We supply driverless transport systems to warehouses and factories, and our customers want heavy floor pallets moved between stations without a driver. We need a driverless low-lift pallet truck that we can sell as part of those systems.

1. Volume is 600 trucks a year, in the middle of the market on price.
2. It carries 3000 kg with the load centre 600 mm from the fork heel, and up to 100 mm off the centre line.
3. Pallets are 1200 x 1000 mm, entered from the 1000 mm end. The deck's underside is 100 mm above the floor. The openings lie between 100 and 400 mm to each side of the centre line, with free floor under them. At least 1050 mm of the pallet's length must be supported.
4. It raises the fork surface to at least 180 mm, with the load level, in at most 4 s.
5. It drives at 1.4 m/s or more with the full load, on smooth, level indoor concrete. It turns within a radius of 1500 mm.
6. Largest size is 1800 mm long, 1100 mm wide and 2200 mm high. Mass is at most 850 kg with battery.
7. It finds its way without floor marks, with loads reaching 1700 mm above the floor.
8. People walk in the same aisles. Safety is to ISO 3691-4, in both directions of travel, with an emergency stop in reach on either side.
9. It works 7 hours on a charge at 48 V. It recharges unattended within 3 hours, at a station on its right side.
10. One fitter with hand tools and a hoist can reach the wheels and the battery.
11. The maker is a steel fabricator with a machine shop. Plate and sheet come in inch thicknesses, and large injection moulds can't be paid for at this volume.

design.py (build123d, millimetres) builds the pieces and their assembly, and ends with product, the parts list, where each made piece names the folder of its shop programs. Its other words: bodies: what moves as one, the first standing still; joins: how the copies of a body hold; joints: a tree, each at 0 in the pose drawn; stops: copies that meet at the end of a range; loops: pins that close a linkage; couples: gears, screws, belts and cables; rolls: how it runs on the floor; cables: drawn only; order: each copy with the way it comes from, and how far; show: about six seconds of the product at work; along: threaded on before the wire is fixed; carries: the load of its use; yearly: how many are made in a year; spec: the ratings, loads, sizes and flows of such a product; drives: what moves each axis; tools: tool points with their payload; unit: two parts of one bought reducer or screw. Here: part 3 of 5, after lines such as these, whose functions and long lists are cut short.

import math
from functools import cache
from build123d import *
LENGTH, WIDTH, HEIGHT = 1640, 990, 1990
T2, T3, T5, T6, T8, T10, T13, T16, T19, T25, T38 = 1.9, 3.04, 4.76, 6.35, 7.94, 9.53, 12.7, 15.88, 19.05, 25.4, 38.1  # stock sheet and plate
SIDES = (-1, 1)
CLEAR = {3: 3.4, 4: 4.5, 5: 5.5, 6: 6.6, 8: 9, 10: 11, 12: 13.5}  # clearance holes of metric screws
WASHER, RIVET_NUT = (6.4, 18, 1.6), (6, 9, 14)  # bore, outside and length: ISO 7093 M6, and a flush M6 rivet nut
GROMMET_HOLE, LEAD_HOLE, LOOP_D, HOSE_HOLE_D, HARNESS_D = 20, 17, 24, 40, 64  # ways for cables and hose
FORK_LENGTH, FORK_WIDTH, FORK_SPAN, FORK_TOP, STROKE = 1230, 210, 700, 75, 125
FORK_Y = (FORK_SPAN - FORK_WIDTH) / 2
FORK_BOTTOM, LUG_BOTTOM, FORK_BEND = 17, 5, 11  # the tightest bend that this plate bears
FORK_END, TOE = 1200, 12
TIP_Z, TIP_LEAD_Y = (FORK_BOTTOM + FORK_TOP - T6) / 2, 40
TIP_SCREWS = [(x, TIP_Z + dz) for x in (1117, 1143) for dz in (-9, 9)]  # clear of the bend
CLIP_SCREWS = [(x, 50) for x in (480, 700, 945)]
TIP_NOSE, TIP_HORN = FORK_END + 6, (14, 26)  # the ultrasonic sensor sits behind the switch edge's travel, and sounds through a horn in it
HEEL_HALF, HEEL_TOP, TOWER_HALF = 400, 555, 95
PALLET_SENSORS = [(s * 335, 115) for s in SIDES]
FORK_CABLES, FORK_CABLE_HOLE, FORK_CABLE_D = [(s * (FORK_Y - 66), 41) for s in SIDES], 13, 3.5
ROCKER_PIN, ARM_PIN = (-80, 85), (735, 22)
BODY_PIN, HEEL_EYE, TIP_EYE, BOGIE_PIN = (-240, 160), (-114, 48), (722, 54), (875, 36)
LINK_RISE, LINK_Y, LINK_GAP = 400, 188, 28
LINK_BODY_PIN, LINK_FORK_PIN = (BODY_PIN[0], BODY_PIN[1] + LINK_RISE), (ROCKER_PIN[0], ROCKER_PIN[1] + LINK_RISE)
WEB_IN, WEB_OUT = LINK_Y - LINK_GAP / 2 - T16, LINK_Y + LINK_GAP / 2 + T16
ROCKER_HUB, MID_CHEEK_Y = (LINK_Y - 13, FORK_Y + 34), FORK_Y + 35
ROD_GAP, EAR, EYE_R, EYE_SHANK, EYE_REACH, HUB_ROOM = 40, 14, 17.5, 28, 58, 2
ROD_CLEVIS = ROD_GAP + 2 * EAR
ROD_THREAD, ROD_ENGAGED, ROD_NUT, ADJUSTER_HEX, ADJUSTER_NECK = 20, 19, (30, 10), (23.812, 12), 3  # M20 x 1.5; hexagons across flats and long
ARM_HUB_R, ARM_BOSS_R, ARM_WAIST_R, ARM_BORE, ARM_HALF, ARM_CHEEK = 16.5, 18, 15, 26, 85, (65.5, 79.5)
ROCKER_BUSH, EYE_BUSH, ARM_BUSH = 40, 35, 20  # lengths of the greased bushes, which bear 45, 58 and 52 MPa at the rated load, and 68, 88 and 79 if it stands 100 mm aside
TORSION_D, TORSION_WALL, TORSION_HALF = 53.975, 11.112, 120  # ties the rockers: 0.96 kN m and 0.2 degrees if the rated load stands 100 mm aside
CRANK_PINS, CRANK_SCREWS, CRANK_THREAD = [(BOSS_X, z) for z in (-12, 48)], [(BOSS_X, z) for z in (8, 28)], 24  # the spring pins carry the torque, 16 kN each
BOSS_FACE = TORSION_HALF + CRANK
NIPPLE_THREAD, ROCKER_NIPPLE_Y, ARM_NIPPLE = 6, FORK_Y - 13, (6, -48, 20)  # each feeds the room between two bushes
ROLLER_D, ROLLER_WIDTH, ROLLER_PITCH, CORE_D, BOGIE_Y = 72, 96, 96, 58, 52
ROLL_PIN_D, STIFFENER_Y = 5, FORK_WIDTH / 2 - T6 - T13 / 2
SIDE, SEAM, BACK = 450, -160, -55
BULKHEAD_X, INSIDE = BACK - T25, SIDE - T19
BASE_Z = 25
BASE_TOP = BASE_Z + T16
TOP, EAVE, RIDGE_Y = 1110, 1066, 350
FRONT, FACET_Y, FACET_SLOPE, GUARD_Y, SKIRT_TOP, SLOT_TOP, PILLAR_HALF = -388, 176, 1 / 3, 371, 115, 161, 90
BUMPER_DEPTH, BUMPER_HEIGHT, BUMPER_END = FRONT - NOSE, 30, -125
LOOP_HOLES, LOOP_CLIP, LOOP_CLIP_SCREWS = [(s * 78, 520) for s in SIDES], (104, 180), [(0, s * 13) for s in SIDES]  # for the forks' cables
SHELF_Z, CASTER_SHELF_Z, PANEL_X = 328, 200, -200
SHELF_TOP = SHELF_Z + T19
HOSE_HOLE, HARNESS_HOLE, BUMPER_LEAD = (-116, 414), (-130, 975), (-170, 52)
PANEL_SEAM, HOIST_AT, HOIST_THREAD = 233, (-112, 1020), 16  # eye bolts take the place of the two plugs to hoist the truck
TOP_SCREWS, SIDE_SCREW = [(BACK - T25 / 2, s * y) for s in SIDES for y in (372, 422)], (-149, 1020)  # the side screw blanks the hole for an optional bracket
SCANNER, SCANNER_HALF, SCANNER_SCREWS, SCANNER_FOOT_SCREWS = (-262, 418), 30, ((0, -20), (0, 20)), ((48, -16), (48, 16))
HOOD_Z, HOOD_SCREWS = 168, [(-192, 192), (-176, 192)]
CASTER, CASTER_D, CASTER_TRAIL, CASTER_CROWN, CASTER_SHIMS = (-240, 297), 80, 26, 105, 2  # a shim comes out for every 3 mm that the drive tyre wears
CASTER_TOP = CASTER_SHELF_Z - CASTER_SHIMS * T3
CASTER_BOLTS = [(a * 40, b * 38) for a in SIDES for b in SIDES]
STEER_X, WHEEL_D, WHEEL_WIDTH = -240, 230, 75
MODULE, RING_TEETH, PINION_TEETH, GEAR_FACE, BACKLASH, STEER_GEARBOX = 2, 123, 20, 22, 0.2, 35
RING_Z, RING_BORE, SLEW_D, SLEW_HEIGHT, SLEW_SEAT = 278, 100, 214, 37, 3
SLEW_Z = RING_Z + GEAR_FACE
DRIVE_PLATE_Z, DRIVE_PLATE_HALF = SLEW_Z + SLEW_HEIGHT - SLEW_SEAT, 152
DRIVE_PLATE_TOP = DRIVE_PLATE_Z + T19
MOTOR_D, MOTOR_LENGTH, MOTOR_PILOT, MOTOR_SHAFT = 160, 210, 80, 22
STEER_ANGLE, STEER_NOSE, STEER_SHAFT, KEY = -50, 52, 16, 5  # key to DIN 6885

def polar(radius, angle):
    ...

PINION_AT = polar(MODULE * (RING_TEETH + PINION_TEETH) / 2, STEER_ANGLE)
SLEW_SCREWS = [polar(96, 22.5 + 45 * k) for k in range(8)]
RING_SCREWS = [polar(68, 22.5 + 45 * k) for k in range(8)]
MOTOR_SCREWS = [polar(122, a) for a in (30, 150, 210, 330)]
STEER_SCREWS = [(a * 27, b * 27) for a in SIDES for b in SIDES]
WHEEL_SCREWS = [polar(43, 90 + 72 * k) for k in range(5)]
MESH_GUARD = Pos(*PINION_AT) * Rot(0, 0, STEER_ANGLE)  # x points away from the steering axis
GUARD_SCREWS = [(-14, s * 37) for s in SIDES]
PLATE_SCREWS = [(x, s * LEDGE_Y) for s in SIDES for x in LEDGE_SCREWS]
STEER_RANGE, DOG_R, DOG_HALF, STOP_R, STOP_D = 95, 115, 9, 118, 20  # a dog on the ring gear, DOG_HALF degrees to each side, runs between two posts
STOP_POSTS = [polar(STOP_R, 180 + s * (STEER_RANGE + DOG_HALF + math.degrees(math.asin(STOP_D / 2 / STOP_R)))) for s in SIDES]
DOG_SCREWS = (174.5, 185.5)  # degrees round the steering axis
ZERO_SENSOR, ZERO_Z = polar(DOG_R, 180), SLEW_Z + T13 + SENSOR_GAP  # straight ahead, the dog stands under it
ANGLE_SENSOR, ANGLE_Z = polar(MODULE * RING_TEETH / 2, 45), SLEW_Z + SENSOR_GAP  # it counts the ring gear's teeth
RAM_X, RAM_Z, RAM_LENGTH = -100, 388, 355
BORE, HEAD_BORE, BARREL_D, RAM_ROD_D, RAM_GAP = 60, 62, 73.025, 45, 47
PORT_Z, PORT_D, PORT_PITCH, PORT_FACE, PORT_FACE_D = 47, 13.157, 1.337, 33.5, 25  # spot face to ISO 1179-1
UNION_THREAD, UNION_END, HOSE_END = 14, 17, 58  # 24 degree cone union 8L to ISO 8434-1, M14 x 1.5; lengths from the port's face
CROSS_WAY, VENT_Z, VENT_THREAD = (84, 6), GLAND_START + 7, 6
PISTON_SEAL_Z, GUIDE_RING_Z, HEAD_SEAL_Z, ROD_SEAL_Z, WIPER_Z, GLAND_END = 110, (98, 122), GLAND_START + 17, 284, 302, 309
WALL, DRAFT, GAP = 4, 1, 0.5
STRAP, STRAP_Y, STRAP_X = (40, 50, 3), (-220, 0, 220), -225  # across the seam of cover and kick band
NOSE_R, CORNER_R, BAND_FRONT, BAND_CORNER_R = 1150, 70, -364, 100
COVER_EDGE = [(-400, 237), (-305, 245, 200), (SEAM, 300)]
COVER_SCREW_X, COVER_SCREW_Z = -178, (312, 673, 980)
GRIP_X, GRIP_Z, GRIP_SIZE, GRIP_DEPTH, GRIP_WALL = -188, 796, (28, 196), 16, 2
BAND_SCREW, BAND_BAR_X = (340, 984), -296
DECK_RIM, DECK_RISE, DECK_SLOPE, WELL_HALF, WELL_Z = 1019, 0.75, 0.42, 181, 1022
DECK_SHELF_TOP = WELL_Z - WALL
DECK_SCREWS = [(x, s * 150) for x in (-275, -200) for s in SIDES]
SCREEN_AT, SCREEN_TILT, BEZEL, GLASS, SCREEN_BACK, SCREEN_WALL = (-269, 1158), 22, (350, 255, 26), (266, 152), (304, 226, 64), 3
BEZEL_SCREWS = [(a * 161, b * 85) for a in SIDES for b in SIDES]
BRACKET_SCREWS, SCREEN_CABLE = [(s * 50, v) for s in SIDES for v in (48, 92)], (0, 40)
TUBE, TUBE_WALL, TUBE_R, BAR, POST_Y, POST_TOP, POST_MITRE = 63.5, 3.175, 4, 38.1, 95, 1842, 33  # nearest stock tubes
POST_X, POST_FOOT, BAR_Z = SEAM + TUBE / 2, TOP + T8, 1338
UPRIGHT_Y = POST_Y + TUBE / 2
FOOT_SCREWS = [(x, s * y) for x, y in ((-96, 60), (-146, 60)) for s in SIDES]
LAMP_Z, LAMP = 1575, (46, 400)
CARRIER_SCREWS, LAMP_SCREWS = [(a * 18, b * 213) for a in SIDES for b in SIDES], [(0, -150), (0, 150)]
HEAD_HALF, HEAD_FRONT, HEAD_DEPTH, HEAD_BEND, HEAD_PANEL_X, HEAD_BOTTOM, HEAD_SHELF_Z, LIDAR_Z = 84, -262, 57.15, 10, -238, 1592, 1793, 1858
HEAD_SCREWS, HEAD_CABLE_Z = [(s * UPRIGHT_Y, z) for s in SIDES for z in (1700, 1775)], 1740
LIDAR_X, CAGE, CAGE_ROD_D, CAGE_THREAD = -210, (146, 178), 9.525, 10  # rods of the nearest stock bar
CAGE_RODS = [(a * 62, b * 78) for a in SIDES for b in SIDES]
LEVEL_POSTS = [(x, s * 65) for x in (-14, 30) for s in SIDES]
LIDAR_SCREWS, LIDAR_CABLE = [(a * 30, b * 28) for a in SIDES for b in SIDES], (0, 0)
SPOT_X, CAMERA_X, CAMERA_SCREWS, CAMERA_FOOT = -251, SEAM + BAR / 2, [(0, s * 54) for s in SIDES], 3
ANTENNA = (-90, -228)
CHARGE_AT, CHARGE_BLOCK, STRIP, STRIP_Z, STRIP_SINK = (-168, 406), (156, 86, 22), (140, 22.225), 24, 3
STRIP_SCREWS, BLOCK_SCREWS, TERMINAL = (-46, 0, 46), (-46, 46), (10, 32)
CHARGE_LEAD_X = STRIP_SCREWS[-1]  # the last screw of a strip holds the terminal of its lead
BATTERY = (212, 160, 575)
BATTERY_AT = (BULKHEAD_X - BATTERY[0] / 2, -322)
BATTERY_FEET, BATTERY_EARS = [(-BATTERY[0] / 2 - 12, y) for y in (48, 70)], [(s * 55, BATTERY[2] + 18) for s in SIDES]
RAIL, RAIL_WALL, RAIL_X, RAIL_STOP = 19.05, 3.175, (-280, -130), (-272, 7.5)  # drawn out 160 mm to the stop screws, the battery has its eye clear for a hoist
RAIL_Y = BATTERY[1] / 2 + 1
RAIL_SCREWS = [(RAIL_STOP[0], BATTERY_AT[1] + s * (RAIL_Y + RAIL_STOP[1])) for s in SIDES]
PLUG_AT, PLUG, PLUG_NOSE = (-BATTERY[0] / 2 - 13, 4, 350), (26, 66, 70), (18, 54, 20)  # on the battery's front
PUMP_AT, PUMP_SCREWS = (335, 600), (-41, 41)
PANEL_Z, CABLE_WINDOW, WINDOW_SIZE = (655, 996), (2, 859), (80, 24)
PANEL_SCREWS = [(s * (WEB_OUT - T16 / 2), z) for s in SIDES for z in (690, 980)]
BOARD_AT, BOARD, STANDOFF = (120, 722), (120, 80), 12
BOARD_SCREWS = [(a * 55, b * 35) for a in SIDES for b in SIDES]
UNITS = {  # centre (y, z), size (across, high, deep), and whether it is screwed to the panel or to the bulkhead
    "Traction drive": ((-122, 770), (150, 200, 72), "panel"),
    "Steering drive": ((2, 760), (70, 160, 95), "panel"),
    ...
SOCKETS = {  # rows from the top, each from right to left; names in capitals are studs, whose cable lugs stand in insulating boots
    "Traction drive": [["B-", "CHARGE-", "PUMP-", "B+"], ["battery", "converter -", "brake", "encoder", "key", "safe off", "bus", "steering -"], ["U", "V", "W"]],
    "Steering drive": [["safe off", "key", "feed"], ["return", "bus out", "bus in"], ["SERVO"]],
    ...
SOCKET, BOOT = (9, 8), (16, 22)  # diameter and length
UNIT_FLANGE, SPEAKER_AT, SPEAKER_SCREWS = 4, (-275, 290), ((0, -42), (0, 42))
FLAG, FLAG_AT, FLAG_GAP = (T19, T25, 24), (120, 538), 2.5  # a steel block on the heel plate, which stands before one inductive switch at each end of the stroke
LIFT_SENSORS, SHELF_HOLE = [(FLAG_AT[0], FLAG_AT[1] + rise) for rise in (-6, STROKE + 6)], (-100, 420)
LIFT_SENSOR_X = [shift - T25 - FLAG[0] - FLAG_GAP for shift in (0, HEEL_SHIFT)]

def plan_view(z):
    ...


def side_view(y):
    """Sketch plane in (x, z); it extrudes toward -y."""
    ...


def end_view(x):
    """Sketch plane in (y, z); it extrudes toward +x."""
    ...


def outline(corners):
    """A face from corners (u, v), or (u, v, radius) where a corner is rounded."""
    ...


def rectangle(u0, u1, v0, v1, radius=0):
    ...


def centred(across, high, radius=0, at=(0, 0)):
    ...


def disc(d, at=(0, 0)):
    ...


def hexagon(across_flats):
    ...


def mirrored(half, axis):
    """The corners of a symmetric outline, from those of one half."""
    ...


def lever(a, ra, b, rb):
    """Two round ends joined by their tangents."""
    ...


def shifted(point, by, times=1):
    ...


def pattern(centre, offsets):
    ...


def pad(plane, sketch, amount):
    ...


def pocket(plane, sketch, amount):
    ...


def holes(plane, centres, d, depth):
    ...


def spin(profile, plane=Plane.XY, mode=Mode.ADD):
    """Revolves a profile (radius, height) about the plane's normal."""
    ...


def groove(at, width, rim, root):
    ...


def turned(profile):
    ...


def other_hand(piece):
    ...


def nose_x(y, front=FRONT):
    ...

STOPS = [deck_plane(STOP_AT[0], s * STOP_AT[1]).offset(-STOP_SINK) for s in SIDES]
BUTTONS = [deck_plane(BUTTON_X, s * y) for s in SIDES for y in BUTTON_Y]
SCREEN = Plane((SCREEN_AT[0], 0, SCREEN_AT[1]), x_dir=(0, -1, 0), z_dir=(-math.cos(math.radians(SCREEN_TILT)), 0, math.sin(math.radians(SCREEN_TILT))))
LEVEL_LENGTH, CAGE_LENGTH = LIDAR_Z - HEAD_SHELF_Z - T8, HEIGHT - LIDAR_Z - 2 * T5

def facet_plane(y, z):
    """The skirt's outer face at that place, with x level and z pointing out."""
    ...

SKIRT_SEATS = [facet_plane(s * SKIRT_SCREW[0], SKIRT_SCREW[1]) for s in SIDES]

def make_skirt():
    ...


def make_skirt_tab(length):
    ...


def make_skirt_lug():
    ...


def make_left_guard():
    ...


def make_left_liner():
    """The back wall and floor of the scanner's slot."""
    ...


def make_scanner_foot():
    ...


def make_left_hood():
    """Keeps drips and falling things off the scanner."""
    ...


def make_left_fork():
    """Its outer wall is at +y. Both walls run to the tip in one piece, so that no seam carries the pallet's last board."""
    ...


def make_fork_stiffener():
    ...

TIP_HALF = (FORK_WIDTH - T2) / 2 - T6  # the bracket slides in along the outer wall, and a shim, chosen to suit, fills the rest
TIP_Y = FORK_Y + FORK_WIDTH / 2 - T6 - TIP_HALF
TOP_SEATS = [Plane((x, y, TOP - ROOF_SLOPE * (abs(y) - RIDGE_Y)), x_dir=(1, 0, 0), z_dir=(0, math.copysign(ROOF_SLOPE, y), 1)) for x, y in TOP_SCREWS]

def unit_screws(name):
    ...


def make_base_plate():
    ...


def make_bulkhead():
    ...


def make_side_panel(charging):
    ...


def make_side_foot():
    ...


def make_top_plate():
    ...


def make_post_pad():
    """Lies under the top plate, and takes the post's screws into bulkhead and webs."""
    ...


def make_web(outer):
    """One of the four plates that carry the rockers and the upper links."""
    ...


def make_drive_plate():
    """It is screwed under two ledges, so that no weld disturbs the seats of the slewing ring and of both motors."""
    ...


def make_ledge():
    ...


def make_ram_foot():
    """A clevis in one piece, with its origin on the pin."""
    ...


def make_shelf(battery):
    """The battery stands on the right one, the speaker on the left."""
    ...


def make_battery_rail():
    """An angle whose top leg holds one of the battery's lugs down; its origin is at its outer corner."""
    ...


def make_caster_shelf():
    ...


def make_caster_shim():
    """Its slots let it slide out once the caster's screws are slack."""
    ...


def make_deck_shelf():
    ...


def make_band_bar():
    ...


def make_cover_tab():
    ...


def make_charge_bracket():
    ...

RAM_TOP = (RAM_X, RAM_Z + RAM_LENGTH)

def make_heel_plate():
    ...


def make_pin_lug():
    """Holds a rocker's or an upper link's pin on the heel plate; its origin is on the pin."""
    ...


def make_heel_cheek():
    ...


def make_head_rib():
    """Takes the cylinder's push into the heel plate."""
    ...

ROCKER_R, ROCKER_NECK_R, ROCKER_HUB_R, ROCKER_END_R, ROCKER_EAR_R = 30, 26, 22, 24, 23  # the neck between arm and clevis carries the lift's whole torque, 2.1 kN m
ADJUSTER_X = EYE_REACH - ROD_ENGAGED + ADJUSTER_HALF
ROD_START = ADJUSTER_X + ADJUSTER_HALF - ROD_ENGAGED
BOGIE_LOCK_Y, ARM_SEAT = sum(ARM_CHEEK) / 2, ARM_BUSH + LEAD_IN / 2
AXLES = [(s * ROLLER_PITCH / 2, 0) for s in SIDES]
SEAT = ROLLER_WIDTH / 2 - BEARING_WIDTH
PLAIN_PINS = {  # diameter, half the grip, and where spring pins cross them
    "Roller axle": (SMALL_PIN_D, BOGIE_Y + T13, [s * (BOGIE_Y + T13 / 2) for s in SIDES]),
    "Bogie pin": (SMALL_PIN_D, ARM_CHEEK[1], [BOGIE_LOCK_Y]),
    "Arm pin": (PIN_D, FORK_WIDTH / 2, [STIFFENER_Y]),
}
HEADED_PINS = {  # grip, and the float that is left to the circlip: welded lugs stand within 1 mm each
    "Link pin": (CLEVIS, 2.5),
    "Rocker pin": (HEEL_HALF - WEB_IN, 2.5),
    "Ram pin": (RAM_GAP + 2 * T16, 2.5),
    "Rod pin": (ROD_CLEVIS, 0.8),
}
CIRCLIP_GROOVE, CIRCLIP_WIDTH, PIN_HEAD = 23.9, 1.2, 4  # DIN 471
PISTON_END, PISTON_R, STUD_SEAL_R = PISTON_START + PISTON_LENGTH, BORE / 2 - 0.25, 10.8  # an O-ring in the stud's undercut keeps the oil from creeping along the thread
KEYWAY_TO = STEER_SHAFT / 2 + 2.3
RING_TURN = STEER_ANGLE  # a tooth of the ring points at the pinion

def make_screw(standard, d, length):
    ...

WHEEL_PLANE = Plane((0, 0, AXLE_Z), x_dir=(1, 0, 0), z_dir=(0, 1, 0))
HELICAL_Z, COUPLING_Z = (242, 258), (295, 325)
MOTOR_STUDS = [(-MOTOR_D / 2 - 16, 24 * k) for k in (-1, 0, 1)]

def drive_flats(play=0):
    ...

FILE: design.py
def make_traction_stator():
    """It stands on the drive plate."""
    r = MOTOR_D / 2
    with BuildPart() as motor:
        fins = [p for z in range(40, MOTOR_LENGTH - 25, 16) for p in groove(z, 7, r, r - 5)]
        spin([(MOTOR_SHAFT / 2 + 0.05, -8), (MOTOR_PILOT / 2 - 1, -8), (MOTOR_PILOT / 2 - 0.05, -7), (MOTOR_PILOT / 2 - 0.05, 0), (r, 0), *fins, (r, MOTOR_LENGTH, 5),
              (MOTOR_SHAFT / 2 + 0.05, MOTOR_LENGTH), *groove(MOTOR_LENGTH / 2, 150.4, MOTOR_SHAFT / 2 + 0.05, 46)[::-1]])
        for at in MOTOR_SCREWS:
            pad(Plane.XY, lever(shifted((0, 0), at, 0.5), 19, at, 13), 14)
        pad(plan_view(120), rectangle(-r - 28, -r + 15, -36, 36, 6), 70)
        for at in MOTOR_STUDS:
            pad(plan_view(190), disc(BOOT[0], at), BOOT[1])
        holes(Plane.XY, MOTOR_SCREWS, CLEAR[10], 14)
    return motor.part


def make_traction_rotor():
    start = COUPLING_Z[0] - DRIVE_PLATE_TOP
    with BuildPart() as rotor:
        spin([(0, COUPLING_Z[1] - DRIVE_PLATE_TOP), (MOTOR_SHAFT / 2, COUPLING_Z[1] - DRIVE_PLATE_TOP), *groove(MOTOR_LENGTH / 2, 150, MOTOR_SHAFT / 2, 45),
              *groove(MOTOR_LENGTH + 12, 6, MOTOR_SHAFT / 2, 48), (MOTOR_SHAFT / 2, MOTOR_LENGTH + 60), (0, MOTOR_LENGTH + 60)])
        pad(plan_view(start), drive_flats(), COUPLING_Z[1] - COUPLING_Z[0])
    return rotor.part


def make_traction_brake():
    return turned([(12, 0), (63, 0), (63, 45, 4), (12, 45), *groove(12, 7, 12, 50)[::-1]])


def make_traction_encoder():
    return turned([(12, 0), (29, 0), (29, 26, 3), (0, 26), (0, 18), (12, 18)])


def make_steering_motor():
    """Planetary gearbox, servo and encoder; it stands on the drive plate with its nose through it."""
    nose = SLEW_Z + 6 - DRIVE_PLATE_TOP
    with BuildPart() as motor:
        spin([(0, nose), (STEER_NOSE / 2 - 1, nose), (STEER_NOSE / 2 - 0.05, nose + 1), (STEER_NOSE / 2 - 0.05, 0), (31, 0), (31, 85), (0, 85)])
        pad(Plane.XY, centred(70, 70, 6), 10)
        pad(plan_view(85), centred(60, 60, 26), 105)
        pad(plan_view(190), disc(54), 28)
        holes(plan_view(nose), [(0, 0)], 22.1, 70)
        holes(Plane.XY, STEER_SCREWS, CLEAR[6], 10)
    return motor.part


def make_steering_shaft():
    with BuildPart() as shaft:
        spin([(0, 0.5), (STEER_SHAFT / 2 - 0.6, 0.5), (STEER_SHAFT / 2 - 0.01, 1.1), (STEER_SHAFT / 2 - 0.01, GEAR_FACE), (11, GEAR_FACE), (11, GEAR_FACE + 75.8), (0, GEAR_FACE + 75.8)])
        pad(plan_view(1.5), rectangle(5, KEYWAY_TO - 0.1, 0.01 - KEY / 2, KEY / 2 - 0.01), 20)
        holes(Plane.XY, [(0, 0)], 6, 19)
    return shaft.part


def make_caster_plate():
    """Its stem passes behind the scanners' slot."""
    under = CASTER_TOP - 6
    with BuildPart() as plate:
        pad(plan_view(under), centred(100, 96, 8), 6)
        spin([(0, CASTER_CROWN + 6), (28, CASTER_CROWN + 6), (28, CASTER_CROWN + 11), (20, CASTER_CROWN + 11), (20, CASTER_CROWN + 19), (30, CASTER_CROWN + 19), (30, under), (0, under)])
        holes(plan_view(under), CASTER_BOLTS, CLEAR[8], 6)
    return plate.part


def make_caster_fork():
    """The wheel rides on two sprung links, which give way so that the drive wheel keeps its grip."""
    axle, pivot, crown = (CASTER_TRAIL, CASTER_D / 2), (-20, 56), CASTER_CROWN
    with BuildPart() as fork:
        spin([(0, 0), (36, 0), (36, 18), (20.1, 18), (20.1, 11.1), (28.1, 11.1), (28.1, 5.9), (0, 5.9)], plan_view(crown))
        pad(plan_view(crown - 5), rectangle(-24, 34, -39, 39, 8), 5)
        for s in SIDES:
            pad(side_view(s * 31 + 2.5), outline([(-18, crown - 4), (pivot[0] - 12, pivot[1] - 11, 8), (pivot[0] + 10, pivot[1] - 11, 8), (10, crown - 4)]), 5)
            pad(side_view(s * 26 + 2.5), lever(pivot, 10, axle, 12), 5)
            pad(plan_view(axle[1] + 4), disc(15, (CASTER_TRAIL, s * 31.2)), crown - axle[1] - 8)
        pad(side_view(31), disc(12, axle), 62)
    return fork.part


def make_caster_wheel():
    return turned([(6.05, -23), (14, -23), (14, -19), (28, -19), (28, -22.5), (CASTER_D / 2, -22.5, 4), (CASTER_D / 2, 22.5, 4), (28, 22.5), (28, 19), (14, 19), (14, 23), (6.05, 23)])


# ---------------------------------------------------------------- bought power pack, battery, controls and sensors

PUMP_X, PUMP_FRONT, PUMP_VALVE, PUMP_PORT, PUMP_RETURN = -63, -125, (28, 5), (-28, -72, -35), (-96, -66, -35)
PUMP_STUDS, PUMP_RELAY = [(s * 14, 150) for s in SIDES], (0, 110)


def make_pump_unit():
    """Motor above, tank below, and between them the gear pump's manifold with its valves; its origin is on the bulkhead's face."""
    with BuildPart() as pump:
        pad(plan_view(-35), rectangle(PUMP_FRONT, 0, -88, 62, 5), 70)
        spin([(0, 0), (58, 0), (58, 150), (55, 150), (55, 180, 10), (0, 180)], Plane((PUMP_X, 0, 35)))
        spin([(0, -200), (60, -200, 14), (60, -12), (56, -12), (56, 0), (0, 0)], Plane((PUMP_X, 0, -35)))
        spin([(0, 0), (11, 0), (11, 10), (19, 10), (19, 55, 3), (0, 55)], Plane((PUMP_FRONT, *PUMP_VALVE), z_dir=(-1, 0, 0)))
        pad(end_view(PUMP_FRONT), rectangle(-28, 28, 95, 165, 5), 16)  # the start relay
        for at in PUMP_STUDS:
            pad(end_view(PUMP_FRONT), disc(BOOT[0], at), -BOOT[1])
        pad(end_view(PUMP_FRONT), disc(SOCKET[0], PUMP_RELAY), -SOCKET[1])
        holes(end_view(0), [(y, 0) for y in PUMP_SCREWS], 10, -22)
        holes(plan_view(-35), [PUMP_PORT[:2]], PORT_D, 16)
        holes(plan_view(-35), [PUMP_RETURN[:2]], VENT_THREAD, 10)
    return pump.part


UNION_CONE = [(4, UNION_END - 5), (5.05, UNION_END)]


def make_hose_adapter():
    with BuildPart() as adapter:
        spin([(3, -11), (PORT_D / 2, -11), (PORT_D / 2, 0), (UNION_THREAD / 2, 0), (UNION_THREAD / 2, UNION_END), *UNION_CONE[::-1], (3, UNION_END - 5)])
        pad(Plane.XY, hexagon(19) - disc(6), 7)
    return adapter.part


def make_hose_fitting():
    """Its cone seats in the adapter, the nut bears on its collar, and its sleeve is swaged onto the hose."""
    return turned([(2, UNION_END - 5), *UNION_CONE, (5.05, UNION_END + 1), (6, UNION_END + 1), (6, UNION_END + 3), (4, UNION_END + 3), (4, HOSE_END - 30), (8, HOSE_END - 30), (8, HOSE_END), (2, HOSE_END)])


def make_swivel_nut():
    with BuildPart() as nut:
        pad(plan_view(UNION_END - 8), hexagon(17), 15)
        holes(Plane.XY, [(0, 0)], UNION_THREAD, UNION_END + 3)
        holes(Plane.XY, [(0, 0)], 8.2, HOSE_END)
    return nut.part


def make_tube_fitting():
    with BuildPart() as fitting:
        spin([(1.5, -5), (VENT_THREAD / 2, -5), (VENT_THREAD / 2, 0), (4.5, 0), (4.5, 18), (1.5, 18)])
        pad(Plane.XY, hexagon(10) - disc(3), 12)
    return fitting.part


def make_battery():
    """Handle and socket are on its front, the eye for a hoist on top, and two lugs at its rear run in the rails."""
    (deep, wide, high), (x, y, z) = BATTERY, PLUG_AT
    with BuildPart() as battery:
        pad(Plane.XY, centred(deep, wide, 6), high)
        pad(Plane.XY, rectangle(-deep / 2 - 22, 0, 36, wide / 2, 4), 5)
        pad(end_view(deep / 2 - 5), rectangle(-70, 70, high - 10, high + 30, 4), 5)
        pad(plan_view(2), rectangle(deep / 2 - 30, deep / 2 - 6, -wide / 2 - 10, wide / 2 + 10, 3), 12)
        pad(side_view(4), centred(44, 68, 20, (0, high)) - disc(22, (0, high + 14)), 8)
        pad(side_view(6), centred(68, 140, 14, (-deep / 2, 160)) - centred(52, 116, 6, (-deep / 2, 160)), 12)
        pad(plan_view(z), centred(PLUG[0] + 1, PLUG[1], 3, (x + 0.5, y)), -60)
        pocket(plan_view(z), centred(*PLUG_NOSE[:2], 2, (x, y)), -PLUG_NOSE[2])
        holes(Plane.XY, BATTERY_FEET, CLEAR[8], 5)
        holes(end_view(deep / 2 - 5), BATTERY_EARS, CLEAR[8], 5)
    return battery.part


def make_battery_plug():
    with BuildPart() as plug:
        pad(Plane.XY, centred(PLUG[0] - 1, PLUG[1], 3), PLUG[2])
        pad(Plane.XY, centred(PLUG_NOSE[0] + 0.04, PLUG_NOSE[1] + 0.04, 2), -PLUG_NOSE[2])
    return plug.part


def sockets_of(name):
    """Each socket of a unit: its place to the left of the unit's middle and above it, its diameter and its length."""
    (across, high, _), rows = UNITS[name][1], SOCKETS[name]
    return {way: (across * ((k + 0.5) / len(row) - 0.5), (high - 30) * (0.5 - (n + 0.5) / len(rows)), *(BOOT if way.isupper() else SOCKET)) for n, row in enumerate(rows) for k, way in enumerate(row)}


def make_unit(name):
    """A boxed control unit with two mounting flanges and its sockets; x across, y up."""
    centre, (across, high, deep), _ = UNITS[name]
    with BuildPart() as unit:
        pad(Plane.XY, centred(across, high, 3), UNIT_FLANGE)
        pad(Plane.XY, centred(across, high - 30, 4), deep - SOCKET[1])
        for left, up, d, length in sockets_of(name).values():
            pad(plan_view(deep - SOCKET[1]), disc(d, (-left, up)), length)
        holes(Plane.XY, [shifted(p, centre, -1) for p in unit_screws(name)], CLEAR[5], UNIT_FLANGE)
    return unit.part


def make_speaker():
    with BuildPart() as speaker:
        pad(Plane.XY, centred(40, 100, 8), UNIT_FLANGE)
        spin([(0, 0), (30, 0), (30, 40), (26, 40), (8, 25), (0, 25)])
        holes(Plane.XY, SPEAKER_SCREWS, CLEAR[5], UNIT_FLANGE)
    return speaker.part


SENSOR_LENGTH = 65


def make_barrel_sensor():
    """M12 x 1, with its face on z = 0."""
    return turned([(0, 0), (6, 0), (6, -SENSOR_LENGTH), (4.5, -SENSOR_LENGTH), (4.5, -SENSOR_LENGTH - 6), (0, -SENSOR_LENGTH - 6)])


def make_cable_clip():
    with BuildPart() as clip:
        pad(Plane.XY, rectangle(-7, 7, -15, 6, 2), 5.5)
        holes(Plane.XY, [(0, 0)], 5, 5.5)
        pocket(end_view(-7), rectangle(-13, -5, 0, 4.2), 14)
    return clip.part


def make_loop_clip():
    """Grips the moving end of a cable loop; the cables run along x."""
    with BuildPart() as clip:
        pad(Plane.XY, centred(14, 40, 3), UNIT_FLANGE)
        pad(Plane.XY, centred(14, 11, 2), 24)
        pocket(end_view(-7), centred(FORK_CABLE_D + 0.3, 3 * FORK_CABLE_D + 1.5, 1.5, (0, (-BACK - T25) / 2)), 14)
        holes(Plane.XY, LOOP_CLIP_SCREWS, CLEAR[5], UNIT_FLANGE)
    return clip.part


def make_lead_bush():
    """Its flange is shut in between side panel and charge block."""
    r = LEAD_HOLE / 2 - 0.1
    return turned([(6.5, 0), (r, 0), (r, T19), (r + 1.6, T19), (r + 1.6, T19 + 6), (6.5, T19 + 6)])


def make_lead_terminal():
    d, length = TERMINAL
    return turned([(2.5, 0), (d / 2, 0), (d / 2, length), (0, length), (0, 16), (2.5, 16)])


def make_scanner():
    with BuildPart() as scanner:
        pad(Plane.XY, centred(2 * SCANNER_HALF, 2 * SCANNER_HALF, 8), 68)
        spin([(0, 68), (27, 68), (27, 73), (20, 76), (24, 112), (28, 113), (28, 118, 2), (0, 118)])
        holes(Plane.XY, SCANNER_SCREWS, 5, 14)
    return scanner.part


def make_lidar_base():
    with BuildPart() as base:
        pad(Plane.XY, centred(98, 86, 14), 21)
        for s in SIDES:
            pad(end_view(45), disc(13, (s * 16, 13)), 28)
        holes(Plane.XY, LIDAR_SCREWS, 5, 12)
    return base.part

def make_lidar_housing():
    with BuildPart() as housing:
        pad(Plane.XY, centred(98, 86, 14), 18)
        pad(Plane.XY, centred(90, 80, 14, (2, 0)), 34)
        fillet(housing.edges().group_by(Axis.Z)[-1], 3)
        pad(plan_view(34), disc(4, (-18, 26)), 52)
        spin([(0, 85), (39, 85), (39, 88), (25, 92), (0, 92)])
    return housing.part


def make_lidar_optics():
    return turned([(0, 0), (22, 0), (20, 51), (0, 51)])


SPOT_Z = 39


def make_spot_lamp():
    """Its origin is under its foot."""
    with BuildPart() as lamp:
        spin([(0, -11), (26, -11), (33, 6), (33, 26), (28, 26), (28, 22), (0, 22)], Plane((0, 0, SPOT_Z), z_dir=(-1, 0, 0)))
        pad(Plane.XY, centred(20, 28, 3), 14)
        holes(Plane.XY, [(0, 0)], 6, 10)
    return lamp.part


def make_spot_lens():
    return turned([(0, 0), (28, 0), (28, 2), (14, 6, 40), (0, 6)])


def make_camera():
    with BuildPart() as camera:
        pad(end_view(-12), rectangle(-46, 46, 0, 14, 5), 24)
        holes(end_view(12), [(s * 20, 7) for s in SIDES], 8, -2)
        pad(Plane.XY, lever(CAMERA_SCREWS[0], 6, CAMERA_SCREWS[1], 6), CAMERA_FOOT)
        holes(Plane.XY, CAMERA_SCREWS, CLEAR[4], CAMERA_FOOT)
    return camera.part


def make_signal_lamp():
    wide, high = LAMP
    with BuildPart() as lamp:
        pad(Plane.XY, centred(wide, high, 6), 5)
        loft([plan_view(5) * centred(wide - 12, high - 10, 8), plan_view(13) * centred(wide - 24, high - 30, 6)])
        holes(Plane.XY, LAMP_SCREWS, 4, 8)
    return lamp.part


def make_antenna():
    with BuildPart() as antenna:
        spin([(0, -9), (4, -9), (4, 0), (6, 0), (6, 5), (0, 5)])
        spin([(0, 0), (2.5, 0), (2, 26), (0, 26)], Plane((0, 0, 3), z_dir=(0.7, -0.3, 0.65)))
    return antenna.part


def make_display():
    with BuildPart() as display:
        pad(Plane.XY, centred(GLASS[0] + 18, GLASS[1] + 18, 3), -10)
    return display.part


CONTROL_THREAD, COLLAR = 22, 2
CONTROL_BODY = [(0, -44), (10, -44), (10, -16), (CONTROL_THREAD / 2, -16), (CONTROL_THREAD / 2, 0)]


def make_stop_button():
    return turned(CONTROL_BODY + [(15, 0), (15, 12), (17, 18), (21, 20), (21, 32, 4), (0, 33)])


def make_push_button(keyed):
    with BuildPart() as button:
        spin(CONTROL_BODY + [(14.5, 0), (14.5, 12, 2), (11, 12), (11, 19, 2), (0, 19)])
        if keyed:
            pad(side_view(1.5), outline(mirrored([(4, 18), (5, 28), (12, 32, 3), (12, 48, 5)], 0)), 3)
    return button.part


# ---------------------------------------------------------------- where each copy stands, and which body carries it

UP, DOWN, AHEAD, ASTERN, LEFT, RIGHT = (0, 0, 1), (0, 0, -1), (-1, 0, 0), (1, 0, 0), (0, 1, 0), (0, -1, 0)
HAND = {-1: "right", 1: "left"}
HOME, PLACES, CLIP_OF = Location(), {}, {}


def sideways(side, distance=1):
    return (0, side * distance, 0)


def facing(point, way, x_dir=None):
    return Plane(point, x_dir=x_dir, z_dir=way).location


def across(pin, y, side=1):
    """On a crosswise pin, with z pointing to that side."""
    return facing((pin[0], y, pin[1]), (0, side, 0), ASTERN)


def at_each(base, points, z=0, flip=False):
    return [base * Pos(*p, z) * Rot(180 * flip, 0, 0) for p in points]


def place(name, locations, body="frame"):
    PLACES.setdefault(name, []).extend((body, at) for at in (locations if isinstance(locations, list) else [locations]))


def flank(side, x, z):
    """On the cover's outer face, with z pointing out."""
    c, s = polar(1, DRAFT)
    return facing((x, side * (SIDE + (x - SEAM) * s / c), z), (-s, side * c, 0), (c, side * s, 0))


def upright_face(carrier, y, z):
    return facing((PANEL_X - T6 if carrier == "panel" else BULKHEAD_X, y, z), AHEAD, RIGHT)


def place_frame():
    for name in ("Base plate", "Bulkhead", "Skirt", "Top plate", "Band bar", "Left guard", "Right guard", "Left liner", "Right liner", "Left hood", "Right hood", "Bumper"):
        place(name, HOME)
    place("Deck shelf", Pos(0, 0, DECK_SHELF_TOP - T6))
    place("Post pad", Pos(0, 0, TOP - T6 - T13))
    place("Ram foot", Pos(RAM_X, 0, RAM_Z))
    place("Battery shelf", Pos(0, 0, SHELF_Z))
    place("Pump shelf", Pos(0, 0, SHELF_Z))
    place("Long tab", facet_plane(0, BASE_Z + BUMPER_HEIGHT).location)
    place("Skirt lug", [seat.offset(-T6).location for seat in SKIRT_SEATS])
    place("Skirt screw", [seat.location for seat in SKIRT_SEATS])
    place("Top screw", [seat.location for seat in TOP_SEATS])
    for s in SIDES:
        place(f"{HAND[s].title()} side panel", Pos(0, s * (SIDE - T19 / 2), 0))
        place("Side foot", Pos(0, s * (SIDE - T19 / 2), 0))
        place("Hoist plug", across(HOIST_AT, s * SIDE, s))
        place("Side screw", across(SIDE_SCREW, s * SIDE, s))
        place("Hood screw", [across(p, s * (SIDE + T2), s) for p in HOOD_SCREWS])
        place("Inner web", Pos(0, s * (WEB_IN + T16 / 2), 0))
        place("Outer web", Pos(0, s * (WEB_OUT - T16 / 2), 0))
        place("Ledge", Pos(STEER_X, 0, DRIVE_PLATE_TOP + T19 * (s < 0)) * Rot(180 * (s < 0), 0, 0))
        place("Caster shelf", Pos(0, 0, CASTER_SHELF_Z + T10 * (s < 0)) * Rot(180 * (s < 0), 0, 0))
        place("Battery rail", facing((sum(RAIL_X) / 2, BATTERY_AT[1] + s * (RAIL_Y + RAIL), SHELF_TOP + RAIL), DOWN, (s, 0, 0)))
        place("Short tab", facet_plane(s * 272, BASE_Z + BUMPER_HEIGHT).location)
        place("Cover tab", [flank(s, COVER_SCREW_X, z) * Pos(0, 0, -WALL) for z in COVER_SCREW_Z])


def place_drive():
    axis, plate = Pos(STEER_X, 0, 0), Pos(STEER_X, 0, DRIVE_PLATE_TOP)
    pinion = Pos(STEER_X + PINION_AT[0], PINION_AT[1], RING_Z) * Rot(0, 0, STEER_ANGLE + 180 + 180 / PINION_TEETH)
    place("Drive plate", axis * Pos(0, 0, DRIVE_PLATE_Z))
    place("Plate screw", at_each(plate, PLATE_SCREWS, T19))
    place("Stop post", at_each(axis, STOP_POSTS, ANGLE_Z))
    place("Post screw", at_each(plate, STOP_POSTS))
    place("Stop dog", axis * Pos(0, 0, SLEW_Z), "steering head")
    place("Dog screw", at_each(axis, [polar(DOG_R, a) for a in DOG_SCREWS], SLEW_Z + T13), "steering head")
    place("Gearbox housing", axis, "steering head")
    place("Ring gear", axis * Pos(0, 0, RING_Z) * Rot(0, 0, RING_TURN), "steering head")
    place("Slew inner ring", axis * Pos(0, 0, SLEW_Z), "steering head")
    place("Ring screw", at_each(axis, RING_SCREWS, SLEW_Z + SLEW_HEIGHT - 13), "steering head")
    place("Slew outer ring", axis * Pos(0, 0, SLEW_Z))
    place("Slew screw", at_each(plate, SLEW_SCREWS))
    place("Gearbox input", axis, "traction rotor")
    place("Gearbox layshaft", axis, "layshaft")
    for name in ("Gearbox hub", "Wheel centre", "Drive tyre"):
        place(name, axis, "drive wheel")
    place("Wheel screw", at_each(axis * WHEEL_PLANE.location, WHEEL_SCREWS, -20, flip=True), "drive wheel")
    place("Traction stator", plate)
    place("Traction rotor", plate, "traction rotor")
    place("Traction brake", plate * Pos(0, 0, MOTOR_LENGTH))
    place("Traction encoder", plate * Pos(0, 0, MOTOR_LENGTH + 45))
    place("Motor screw", at_each(plate, MOTOR_SCREWS, 14))
    place("Steering motor", plate * Pos(*PINION_AT))
    place("Steering screw", at_each(plate * Pos(*PINION_AT), STEER_SCREWS, 10))
    place("Steering shaft", pinion, "steering pinion")
    place("Pinion", pinion, "steering pinion")
    place("Pinion washer", pinion * Pos(0, 0, -WASHER[2]), "steering pinion")
    place("Pinion screw", pinion * Pos(0, 0, -WASHER[2]) * Rot(180, 0, 0), "steering pinion")
    for name, at, z in (("Zero sensor", ZERO_SENSOR, ZERO_Z), ("Angle sensor", ANGLE_SENSOR, ANGLE_Z)):
        place(name, at_each(axis, [at], z, flip=True))
        place(f"{name} nut", plate * Pos(*at))
    guard = Pos(STEER_X, 0, DRIVE_PLATE_Z) * MESH_GUARD
    place("Mesh guard", guard)
    place("Guard screw", at_each(guard, GUARD_SCREWS, -T2, flip=True))
    for s in SIDES:
        caster = Pos(CASTER[0], s * CASTER[1], 0)
        place("Caster plate", caster)
        place("Caster fork", caster, f"{HAND[s]} caster")
        place("Caster wheel", caster * across((CASTER_TRAIL, CASTER_D / 2), 0), f"{HAND[s]} caster wheel")
        place("Caster shim", [caster * Pos(0, 0, CASTER_TOP + k * T3) for k in range(CASTER_SHIMS)])
        place("Caster screw", at_each(caster, CASTER_BOLTS, CASTER_TOP - 6, flip=True))


def place_pin(name, pin, head_y, side, body):
    """A headed pin, and the circlip in its groove."""
    place(name, across(pin, head_y, side), body)
    place("Circlip", across(pin, head_y, side) * Pos(0, 0, -sum(HEADED_PINS[name]) - CIRCLIP_WIDTH - 0.05), body)
    CLIP_OF[f"{name}-{len(PLACES[name])}"] = f"Circlip-{len(PLACES['Circlip'])}"


def along_link(start, end, y):
    """At start, with x toward end and z crosswise."""
    return facing((start[0], y, start[1]), LEFT, (end[0] - start[0], 0, end[1] - start[1]))


def place_forks():
    place("Heel plate", HOME, "forks")
    place("Lift flag", Pos(-T25 - FLAG[0] / 2, FLAG_AT[0], FLAG_AT[1] - FLAG[2] / 2), "forks")
    for s in SIDES:
        y, tip = s * FORK_Y, Pos(0, s * TIP_Y, 0)
        place(f"{HAND[s].title()} fork", Pos(0, y, 0), "forks")
        place("Fork stiffener", [Pos(0, y + k * STIFFENER_Y, 0) for k in SIDES], "forks")
        inner, outer = TIP_Y - TIP_HALF - T2 - T6, TIP_Y + TIP_HALF + T6
        place("Tip shim", Pos(0, s * (inner + T6 + T2 / 2), 0), "forks")
        place("Heel cheek", Pos(0, s * (HEEL_HALF - T16 / 2), 0), "forks")
        place("Head rib", Pos(0, s * (RAM_GAP + T16) / 2, 0), "forks")
        lugs = [(ROCKER_PIN, WEB_IN), (ROCKER_PIN, MID_CHEEK_Y), (LINK_FORK_PIN, WEB_IN), (LINK_FORK_PIN, WEB_OUT - T16)]
        place("Pin lug", [Pos(x, s * (v + T16 / 2), z) for (x, z), v in lugs], "forks")
        place("Tip bracket", tip, "forks")
        place("Tip bumper", tip, "forks")
        place("Tip screw", [across(p, s * v, s * k) for k, v in ((1, outer), (-1, inner)) for p in TIP_SCREWS], "forks")
        place("Tip sensor", tip * facing((TIP_NOSE, 0, TIP_Z), ASTERN), "forks")
        place("Tip sensor nut", tip * facing((FORK_END + 4 - T6, 0, TIP_Z), AHEAD), "forks")
        wall = y - s * FORK_WIDTH / 2
        place("Cable clip", [facing((x, wall + s * (T6 + T13), z), (0, s, 0), (-s, 0, 0)) for x, z in CLIP_SCREWS], "forks")
        place("Clip screw", [across(p, wall, -s) for p in CLIP_SCREWS], "forks")
        clip = facing((-T25, s * LOOP_CLIP[0], LOOP_CLIP[1]), AHEAD, UP)
        place("Loop clip", clip, "forks")
        place("Loop screw", at_each(clip, LOOP_CLIP_SCREWS, UNIT_FLANGE), "forks")
    place("Pallet sensor", [facing((0, y, z), ASTERN) for y, z in PALLET_SENSORS], "forks")
    place("Pallet sensor nut", [facing((-T25, y, z), AHEAD) for y, z in PALLET_SENSORS], "forks")


def place_linkage():
    rocker = "rockers"
    place("Torsion tube", across(ROCKER_PIN, 0), rocker)
    for s in SIDES:
        hand, y = HAND[s], s * FORK_Y
        link, rod, arm, bogie = (f"{hand} {body}" for body in ("link", "rod", "arm", "bogie"))
        place(f"{hand.title()} rocker", Pos(ROCKER_PIN[0], 0, ROCKER_PIN[1]), rocker)
        place("Torsion crank", Pos(ROCKER_PIN[0], min(s * TORSION_HALF, s * BOSS_FACE), ROCKER_PIN[1]), rocker)
        place("Crank pin", [across(p, s * TORSION_HALF, s) for p in pattern(ROCKER_PIN, CRANK_PINS)], rocker)
        place("Crank screw", [across(p, s * TORSION_HALF, -s) for p in pattern(ROCKER_PIN, CRANK_SCREWS)], rocker)
        place("Rocker bush", [across(ROCKER_PIN, s * v, s) for v in (ROCKER_HUB[0] + 0.5, ROCKER_HUB[1] - 0.5 - ROCKER_BUSH)], rocker)
        place("Grease nipple", Pos(ROCKER_PIN[0], s * ROCKER_NIPPLE_Y, ROCKER_PIN[1] + ROCKER_HUB_R), rocker)
        place("Upper link", along_link(LINK_BODY_PIN, LINK_FORK_PIN, s * LINK_Y), link)
        for pin, body in ((BODY_PIN, rocker), (LINK_BODY_PIN, link), (LINK_FORK_PIN, link)):
            place("Link bush", across(pin, s * LINK_Y - 12.5), body)
        for pin, body in ((BODY_PIN, "frame"), (LINK_BODY_PIN, "frame"), (LINK_FORK_PIN, "forks")):
            place_pin("Link pin", pin, s * WEB_OUT, s, body)
        place_pin("Rocker pin", ROCKER_PIN, s * HEEL_HALF, s, "forks")
        line = along_link(HEEL_EYE, TIP_EYE, y)
        for name in ("Push rod", "Rod eye"):
            place(name, line, rod)
        for name, x in (("Rod adjuster", ADJUSTER_X), ("Eye nut", EYE_REACH), ("Rod nut", ROD_START - ROD_NUT[1])):
            place(name, line * facing((x, 0, 0), ASTERN, UP), rod)
        for eye, body in ((HEEL_EYE, rocker), (TIP_EYE, arm)):
            place("Eye bush", across(eye, y - EYE_BUSH / 2), rod)
            place_pin("Rod pin", eye, y + s * ROD_CLEVIS / 2, s, body)
            place("Grease nipple", across(eye, y + s * (ROD_CLEVIS / 2 + PIN_HEAD), s), body)
        place("Roller arm", Pos(ARM_PIN[0], y, ARM_PIN[1]), arm)
        place("Arm bush", [across(ARM_PIN, y + k * (ARM_HALF - ARM_SEAT), k) for k in SIDES], arm)
        place("Grease nipple", Pos(ARM_PIN[0], y, ARM_PIN[1]) * Pos(*ARM_NIPPLE), arm)
        place("Arm pin", across(ARM_PIN, y, s), "forks")
        place("Bogie pin", across(BOGIE_PIN, y), arm)
        place("Fork lock pin", Pos(ARM_PIN[0], y + s * STIFFENER_Y, LUG_BOTTOM), "forks")
        place("Arm lock pin", Pos(BOGIE_PIN[0], y + BOGIE_LOCK_Y, BOGIE_PIN[1] - 17), arm)
        place("Bogie plate", [Pos(BOGIE_PIN[0], y + k * (BOGIE_Y + T13 / 2), BOGIE_PIN[1]) for k in SIDES], bogie)
        place("Bogie bush", [across(BOGIE_PIN, y + k * (BOGIE_Y + 0.3), k) for k in SIDES], bogie)
        for axle, end in zip(pattern(BOGIE_PIN, AXLES), ("front", "rear")):
            roller = f"{hand} {end} roller"
            place("Roller axle", across(axle, y), bogie)
            place("Axle lock pin", [Pos(axle[0], y + v, axle[1] - 15) for v in PLAIN_PINS["Roller axle"][2]], bogie)
            place("Roller sleeve", across(axle, y), bogie)
            place("Roller spacer", [across(axle, y + k * ROLLER_WIDTH / 2, k) for k in SIDES], bogie)
            place("Bearing inner ring", [across(axle, y + k * SEAT, k) for k in SIDES], bogie)
            place("Bearing outer ring", [across(axle, y + k * SEAT, k) for k in SIDES], roller)
            place("Roller core", across(axle, y), roller)
            place("Roller tyre", across(axle, y), roller)


def place_hydraulics():
    ram, pump = Pos(RAM_X, 0, RAM_Z), Pos(BULKHEAD_X, *PUMP_AT)
    for name, z, body in (("Ram base", 0, "barrel"), ("Barrel", 0, "barrel"), ("Gland", 0, "barrel"), ("Head seal", HEAD_SEAL_Z, "barrel"), ("Rod seal", ROD_SEAL_Z, "barrel"),
                          ("Wiper", WIPER_Z - 1.9, "barrel"), ("Stud seal", PISTON_END - 2, "ram"), ("Piston", 0, "ram"), ("Piston seal", PISTON_SEAL_Z, "ram"), ("Ram rod", 0, "ram")):
        place(name, ram * Pos(0, 0, z), body)
    place("Guide ring", [ram * Pos(0, 0, z) for z in GUIDE_RING_Z], "ram")
    for pin, eye, lugs in (((RAM_X, RAM_Z), "barrel", "frame"), (RAM_TOP, "ram", "forks")):
        place("Ram bush", across(pin, -EYE_BUSH / 2), eye)
        place_pin("Ram pin", pin, RAM_GAP / 2 + T16, 1, lugs)
    for name in ("Hose adapter", "Hose fitting", "Swivel nut"):
        place(name, ram * facing((0, PORT_FACE, PORT_Z), LEFT), "barrel")
        place(name, pump * facing(PUMP_PORT, DOWN, ASTERN))
    place("Tube fitting", ram * facing((-BARREL_D / 2, 0, VENT_Z), AHEAD), "barrel")
    place("Tube fitting", pump * facing(PUMP_RETURN, DOWN, ASTERN))
    place("Hose grommet", [across(HOSE_HOLE, y) for y in (WEB_IN, WEB_OUT - T16)])
    place("Pump unit", pump)
    place("Pump screw", [facing((BACK, PUMP_AT[0] + y, PUMP_AT[1]), ASTERN) for y in PUMP_SCREWS])


def place_electrics():
    battery, speaker, board = Pos(*BATTERY_AT, SHELF_TOP), Pos(*SPEAKER_AT, SHELF_TOP), upright_face("panel", *BOARD_AT)
    place("Battery", battery)
    place("Battery screw", at_each(battery, BATTERY_FEET, 5) + [battery * facing((BATTERY[0] / 2 - 5, y, z), AHEAD) for y, z in BATTERY_EARS])
    place("Battery plug", battery * Pos(*PLUG_AT))
    place("Rail screw", at_each(HOME, RAIL_SCREWS, SHELF_TOP + RAIL))
    place("Speaker", speaker)
    place("Speaker screw", at_each(speaker, SPEAKER_SCREWS, UNIT_FLANGE))
    place("Control panel", HOME)
    place("Window edging", upright_face("panel", *CABLE_WINDOW))
    place("Web grommet", [across(HARNESS_HOLE, s * (WEB_OUT - T16), s) for s in SIDES])
    place("Loop grommet", [facing((BULKHEAD_X, *p), ASTERN) for p in LOOP_HOLES])
    place("Panel screw", [upright_face("panel", *p) for p in PANEL_SCREWS])
    for name, (centre, _, carrier) in UNITS.items():
        place(name, upright_face(carrier, *centre))
        place("Unit screw", [upright_face(carrier, *p) * Pos(0, 0, UNIT_FLANGE) for p in unit_screws(name)])
    place("Standoff", at_each(board, BOARD_SCREWS, -T6))
    place("IO board", board * Pos(0, 0, STANDOFF - T6))
    place("Board screw", at_each(board, BOARD_SCREWS, STANDOFF - T6 + 1.6))
    place("Lift sensor", [facing((x, *p), ASTERN) for x, p in zip(LIFT_SENSOR_X, LIFT_SENSORS)])
    place("Lift sensor nut", [facing((BULKHEAD_X, y, z), AHEAD) for y, z in LIFT_SENSORS])
    for s in SIDES:
        scanner = Pos(SCANNER[0], s * SCANNER[1], BASE_TOP)
        place("Scanner foot", scanner)
        place("Scanner", scanner * Pos(0, 0, T6))
        place("Scanner screw", at_each(scanner, SCANNER_SCREWS, flip=True))
        place("Scanner foot screw", at_each(scanner, SCANNER_FOOT_SCREWS, T6))
    charge = facing((CHARGE_AT[0], -SIDE, CHARGE_AT[1]), RIGHT, ASTERN)
    seat = T6 + CHARGE_BLOCK[2] - STRIP_SINK
    place("Charge bracket", charge)
    place("Lead bush", at_each(charge, [(CHARGE_LEAD_X, s * STRIP_Z) for s in SIDES], -T19))
    place("Charge block", charge * Pos(0, 0, T6))
    place("Block screw", at_each(charge, [(x, 0) for x in BLOCK_SCREWS], T6 + CHARGE_BLOCK[2] - 7))
    place("Charge strip", at_each(charge, [(0, s * STRIP_Z) for s in SIDES], seat))
    place("Lead terminal", at_each(charge, [(CHARGE_LEAD_X, s * STRIP_Z) for s in SIDES], seat, flip=True))
    place("Strip screw", at_each(charge, [(x, s * STRIP_Z) for s in SIDES for x in STRIP_SCREWS], seat + T6))
    place("Antenna", Pos(*ANTENNA, TOP))


def place_post():
    place("Post foot", Pos(0, 0, TOP))
    place("Foot screw", at_each(HOME, FOOT_SCREWS, POST_FOOT))
    place("Top bar", Pos(POST_X, 0, POST_TOP - TUBE / 2))
    place("Cross bar", Pos(CAMERA_X, 0, BAR_Z))
    place("Post cap", Pos(POST_X, 0, POST_TOP + 0.15))
    place("Camera", Pos(CAMERA_X, 0, BAR_Z + BAR / 2))
    place("Camera screw", at_each(Pos(CAMERA_X, 0, BAR_Z + BAR / 2), CAMERA_SCREWS, CAMERA_FOOT))
    for s in SIDES:
        lamp = facing((POST_X, s * (POST_Y + TUBE), LAMP_Z), (0, s, 0), (-s, 0, 0))
        place("Upright", Pos(POST_X, s * UPRIGHT_Y, 0) * Rot(0, 0, 180 * (s < 0)))
        place("Grommet", facing((POST_X, s * POST_Y, HEAD_CABLE_Z), sideways(s)))
        place("Head gusset", Pos(0, s * (HEAD_HALF - T3 / 2), 0))
        place("Lamp carrier", lamp)
        place("Signal lamp", lamp * Pos(0, 0, T2))
        place("Lamp screw", at_each(lamp, LAMP_SCREWS, flip=True))
        place("Carrier screw", at_each(lamp, CARRIER_SCREWS, T2))
    for name in ("Head back", "Head box", "Head frame"):
        place(name, HOME)
    place("Head shelf", Pos(0, 0, HEAD_SHELF_Z))
    place("Shelf grommet", Pos(LIDAR_X, 0, HEAD_SHELF_Z) * Pos(*LIDAR_CABLE))
    place("Rivet nut", [facing((SEAM, y, z), ASTERN) for y, z in HEAD_SCREWS])
    place("Head screw", [facing((SEAM - T5, y, z), AHEAD) for y, z in HEAD_SCREWS])
    spot, lidar = Pos(SPOT_X, 0, HEAD_BOTTOM + T3), Pos(LIDAR_X, 0, LIDAR_Z)
    place("Spot lamp", spot)
    place("Spot lens", spot * facing((-22, 0, SPOT_Z), AHEAD))
    place("Spot screw", facing((SPOT_X, 0, HEAD_BOTTOM), DOWN))
    place("Level post", at_each(lidar, LEVEL_POSTS, -LEVEL_LENGTH))
    place("Level screw", at_each(lidar, LEVEL_POSTS, T5))
    place("Lidar plate", lidar)
    place("Lidar base", lidar * Pos(0, 0, T5))
    place("Lidar housing", lidar * Pos(0, 0, T5 + 21))
    place("Lidar optics", lidar * Pos(0, 0, T5 + 55))
    place("Lidar screw", at_each(lidar, LIDAR_SCREWS, flip=True))
    place("Cage rod", at_each(lidar, CAGE_RODS, T5))
    place("Cage screw", at_each(lidar, CAGE_RODS, flip=True))
    place("Lidar roof", lidar * Pos(0, 0, T5 + CAGE_LENGTH))
    place("Roof screw", at_each(lidar, CAGE_RODS, HEIGHT - LIDAR_Z))


def place_covers():
    for name in ("Cover", "Kick band", "Band", "Deck"):
        place(name, HOME)
    seam = lambda x, k: COVER_EDGE[k][1] + (x - COVER_EDGE[k][0]) * (COVER_EDGE[k + 1][1] - COVER_EDGE[k][1]) / (COVER_EDGE[k + 1][0] - COVER_EDGE[k][0])
    for y in STRAP_Y:
        inward = (FRONT + NOSE_R - nose_x(y), -y, 0)
        place("Seam strap", facing((nose_x(y), y, seam(nose_x(y), 0)), inward, (y, inward[0], 0)) * Pos(0, 0, WALL + 0.2))
    for s in SIDES:
        place("Seam strap", flank(s, STRAP_X, seam(STRAP_X, 1)) * Pos(0, 0, -WALL - STRAP[2]))
        place("Grip", flank(s, GRIP_X, GRIP_Z) * Pos(0, 0, -WALL))
        place("Cover screw", [flank(s, COVER_SCREW_X, z) for z in COVER_SCREW_Z])
        well = facing((BAND_BAR_X - WALL, s * BAND_SCREW[0], BAND_SCREW[1]), AHEAD)
        place("Band washer", well)
        place("Band screw", well * Pos(0, 0, WASHER[2]))
    place("Deck washer", at_each(HOME, DECK_SCREWS, WELL_Z))
    place("Deck screw", at_each(HOME, DECK_SCREWS, WELL_Z + WASHER[2]))
    place("Stop collar", [seat.location for seat in STOPS])
    place("Stop button", [seat.offset(COLLAR).location for seat in STOPS])
    place("Push button", [seat.location for seat in BUTTONS[:-1]])
    place("Key switch", BUTTONS[-1].location)
    place("Control nut", [seat.offset(-WALL - 5).location for seat in STOPS + BUTTONS])
    screen = SCREEN.location
    for name in ("Bezel", "Screen back", "Screen bracket"):
        place(name, screen)
    place("Grommet", screen * Pos(*SCREEN_CABLE, -SCREEN_BACK[2] - (T3 + TUBE_WALL) / 2))
    place("Display", screen * Pos(0, 0, -SCREEN_WALL))
    place("Bezel screw", at_each(screen, BEZEL_SCREWS, -BEZEL[2], flip=True))
    place("Insert", at_each(screen, BRACKET_SCREWS, -SCREEN_BACK[2], flip=True))
    place("Screen screw", at_each(screen, BRACKET_SCREWS, -SCREEN_BACK[2] - T3, flip=True))


for fill in (place_frame, place_drive, place_forks, place_linkage, place_hydraulics, place_electrics, place_post, place_covers):
    fill()

SCREWS = {
    "Ring screw": ("ISO4762", 8, 60), "Slew screw": ("ISO10642", 10, 40), "Wheel screw": ("ISO4762", 12, 30), "Motor screw": ("ISO4762", 10, 30),
    "Steering screw": ("ISO4762", 6, 25), "Pinion screw": ("ISO4762", 6, 16), "Caster screw": ("ISO4762", 8, 25), "Tip screw": ("ISO7380", 5, 16),
    "Clip screw": ("ISO7380", 5, 25), "Pump screw": ("ISO4762", 10, 45), "Battery screw": ("ISO4762", 8, 16), "Speaker screw": ("ISO4762", 5, 12),
    "Panel screw": ("ISO4762", 6, 16), "Unit screw": ("ISO4762", 5, 10), "Board screw": ("ISO4762", 3, 8), "Scanner screw": ("ISO10642", 5, 16),
    "Block screw": ("ISO7380", 5, 20), "Strip screw": ("ISO10642", 5, 20), "Foot screw": ("ISO4762", 8, 25), "Camera screw": ("ISO4762", 4, 8),
    "Lamp screw": ("ISO7380", 4, 8), "Carrier screw": ("ISO7380", 3, 6), "Head screw": ("ISO7380", 6, 16), "Spot screw": ("ISO4762", 6, 10),
    "Level screw": ("ISO4762", 5, 70), "Lidar screw": ("ISO4762", 5, 12), "Cage screw": ("ISO7380", 4, 12), "Roof screw": ("ISO10642", 4, 12),
    "Cover screw": ("ISO7380", 5, 10), "Band screw": ("ISO4762", 6, 12), "Deck screw": ("ISO7380", 6, 12), "Screen screw": ("ISO4762", 5, 10),
    "Dog screw": ("ISO10642", 5, 20), "Loop screw": ("ISO4762", 5, 12), "Guard screw": ("ISO4762", 5, 10), "Plate screw": ("ISO4762", 10, 35),
    "Post screw": ("ISO4762", 12, 45), "Skirt screw": ("ISO7380", 8, 16), "Scanner foot screw": ("ISO4762", 6, 16), "Hood screw": ("ISO7380", 4, 12),
    "Top screw": ("ISO7380", 6, 16), "Rail screw": ("ISO4762", 6, 30), "Crank screw": ("ISO4762", 12, 45), "Side screw": ("ISO7380", 6, 12),
}


def copies(name, piece):
    return [at * piece for _, at in PLACES[name]]


def screws(name):
    return copies(name, make_screw(*SCREWS[name]))


if __name__ == "__main__":
    assembly = Compound(children=[
        *copies("Base plate", make_base_plate()),  # Base plate
        *copies("Bulkhead", make_bulkhead()),  # Bulkhead
        *copies("Right side panel", make_side_panel(True)),  # Right side panel
        *copies("Left side panel", make_side_panel(False)),  # Left side panel
        *copies("Side foot", make_side_foot()),  # Side foot
        *copies("Top plate", make_top_plate()),  # Top plate
        *copies("Post pad", make_post_pad()),  # Post pad
        *copies("Inner web", make_web(False)),  # Inner web
        *copies("Outer web", make_web(True)),  # Outer web
        *copies("Drive plate", make_drive_plate()),  # Drive plate
        *copies("Ledge", make_ledge()),  # Ledge
        *copies("Ram foot", make_ram_foot()),  # Ram foot
        *copies("Battery shelf", make_shelf(True)),  # Battery shelf
        *copies("Battery rail", make_battery_rail()),  # Battery rail
        *copies("Pump shelf", make_shelf(False)),  # Pump shelf
        *copies("Caster shelf", make_caster_shelf()),  # Caster shelf
        *copies("Caster shim", make_caster_shim()),  # Caster shim

        *copies("Deck shelf", make_deck_shelf()),  # Deck shelf
        *copies("Band bar", make_band_bar()),  # Band bar
        *copies("Cover tab", make_cover_tab()),  # Cover tab
        *copies("Skirt", make_skirt()),  # Skirt
        *copies("Skirt lug", make_skirt_lug()),  # Skirt lug
        *copies("Long tab", make_skirt_tab(210)),  # Long tab
        *copies("Short tab", make_skirt_tab(125)),  # Short tab
        *copies("Left guard", make_left_guard()),  # Left guard
        *copies("Right guard", other_hand(make_left_guard())),  # Right guard
        *copies("Left liner", make_left_liner()),  # Left liner
        *copies("Right liner", other_hand(make_left_liner())),  # Right liner
        *copies("Left hood", make_left_hood()),  # Left hood
        *copies("Right hood", other_hand(make_left_hood())),  # Right hood
        *copies("Scanner foot", make_scanner_foot()),  # Scanner foot
        *copies("Charge bracket", make_charge_bracket()),  # Charge bracket
        *copies("Heel plate", make_heel_plate()),  # Heel plate
        *copies("Left fork", make_left_fork()),  # Left fork
        *copies("Right fork", other_hand(make_left_fork())),  # Right fork
        *copies("Fork stiffener", make_fork_stiffener()),  # Fork stiffener
        *copies("Heel cheek", make_heel_cheek()),  # Heel cheek
        *copies("Head rib", make_head_rib()),  # Head rib
        *copies("Pin lug", make_pin_lug()),  # Pin lug
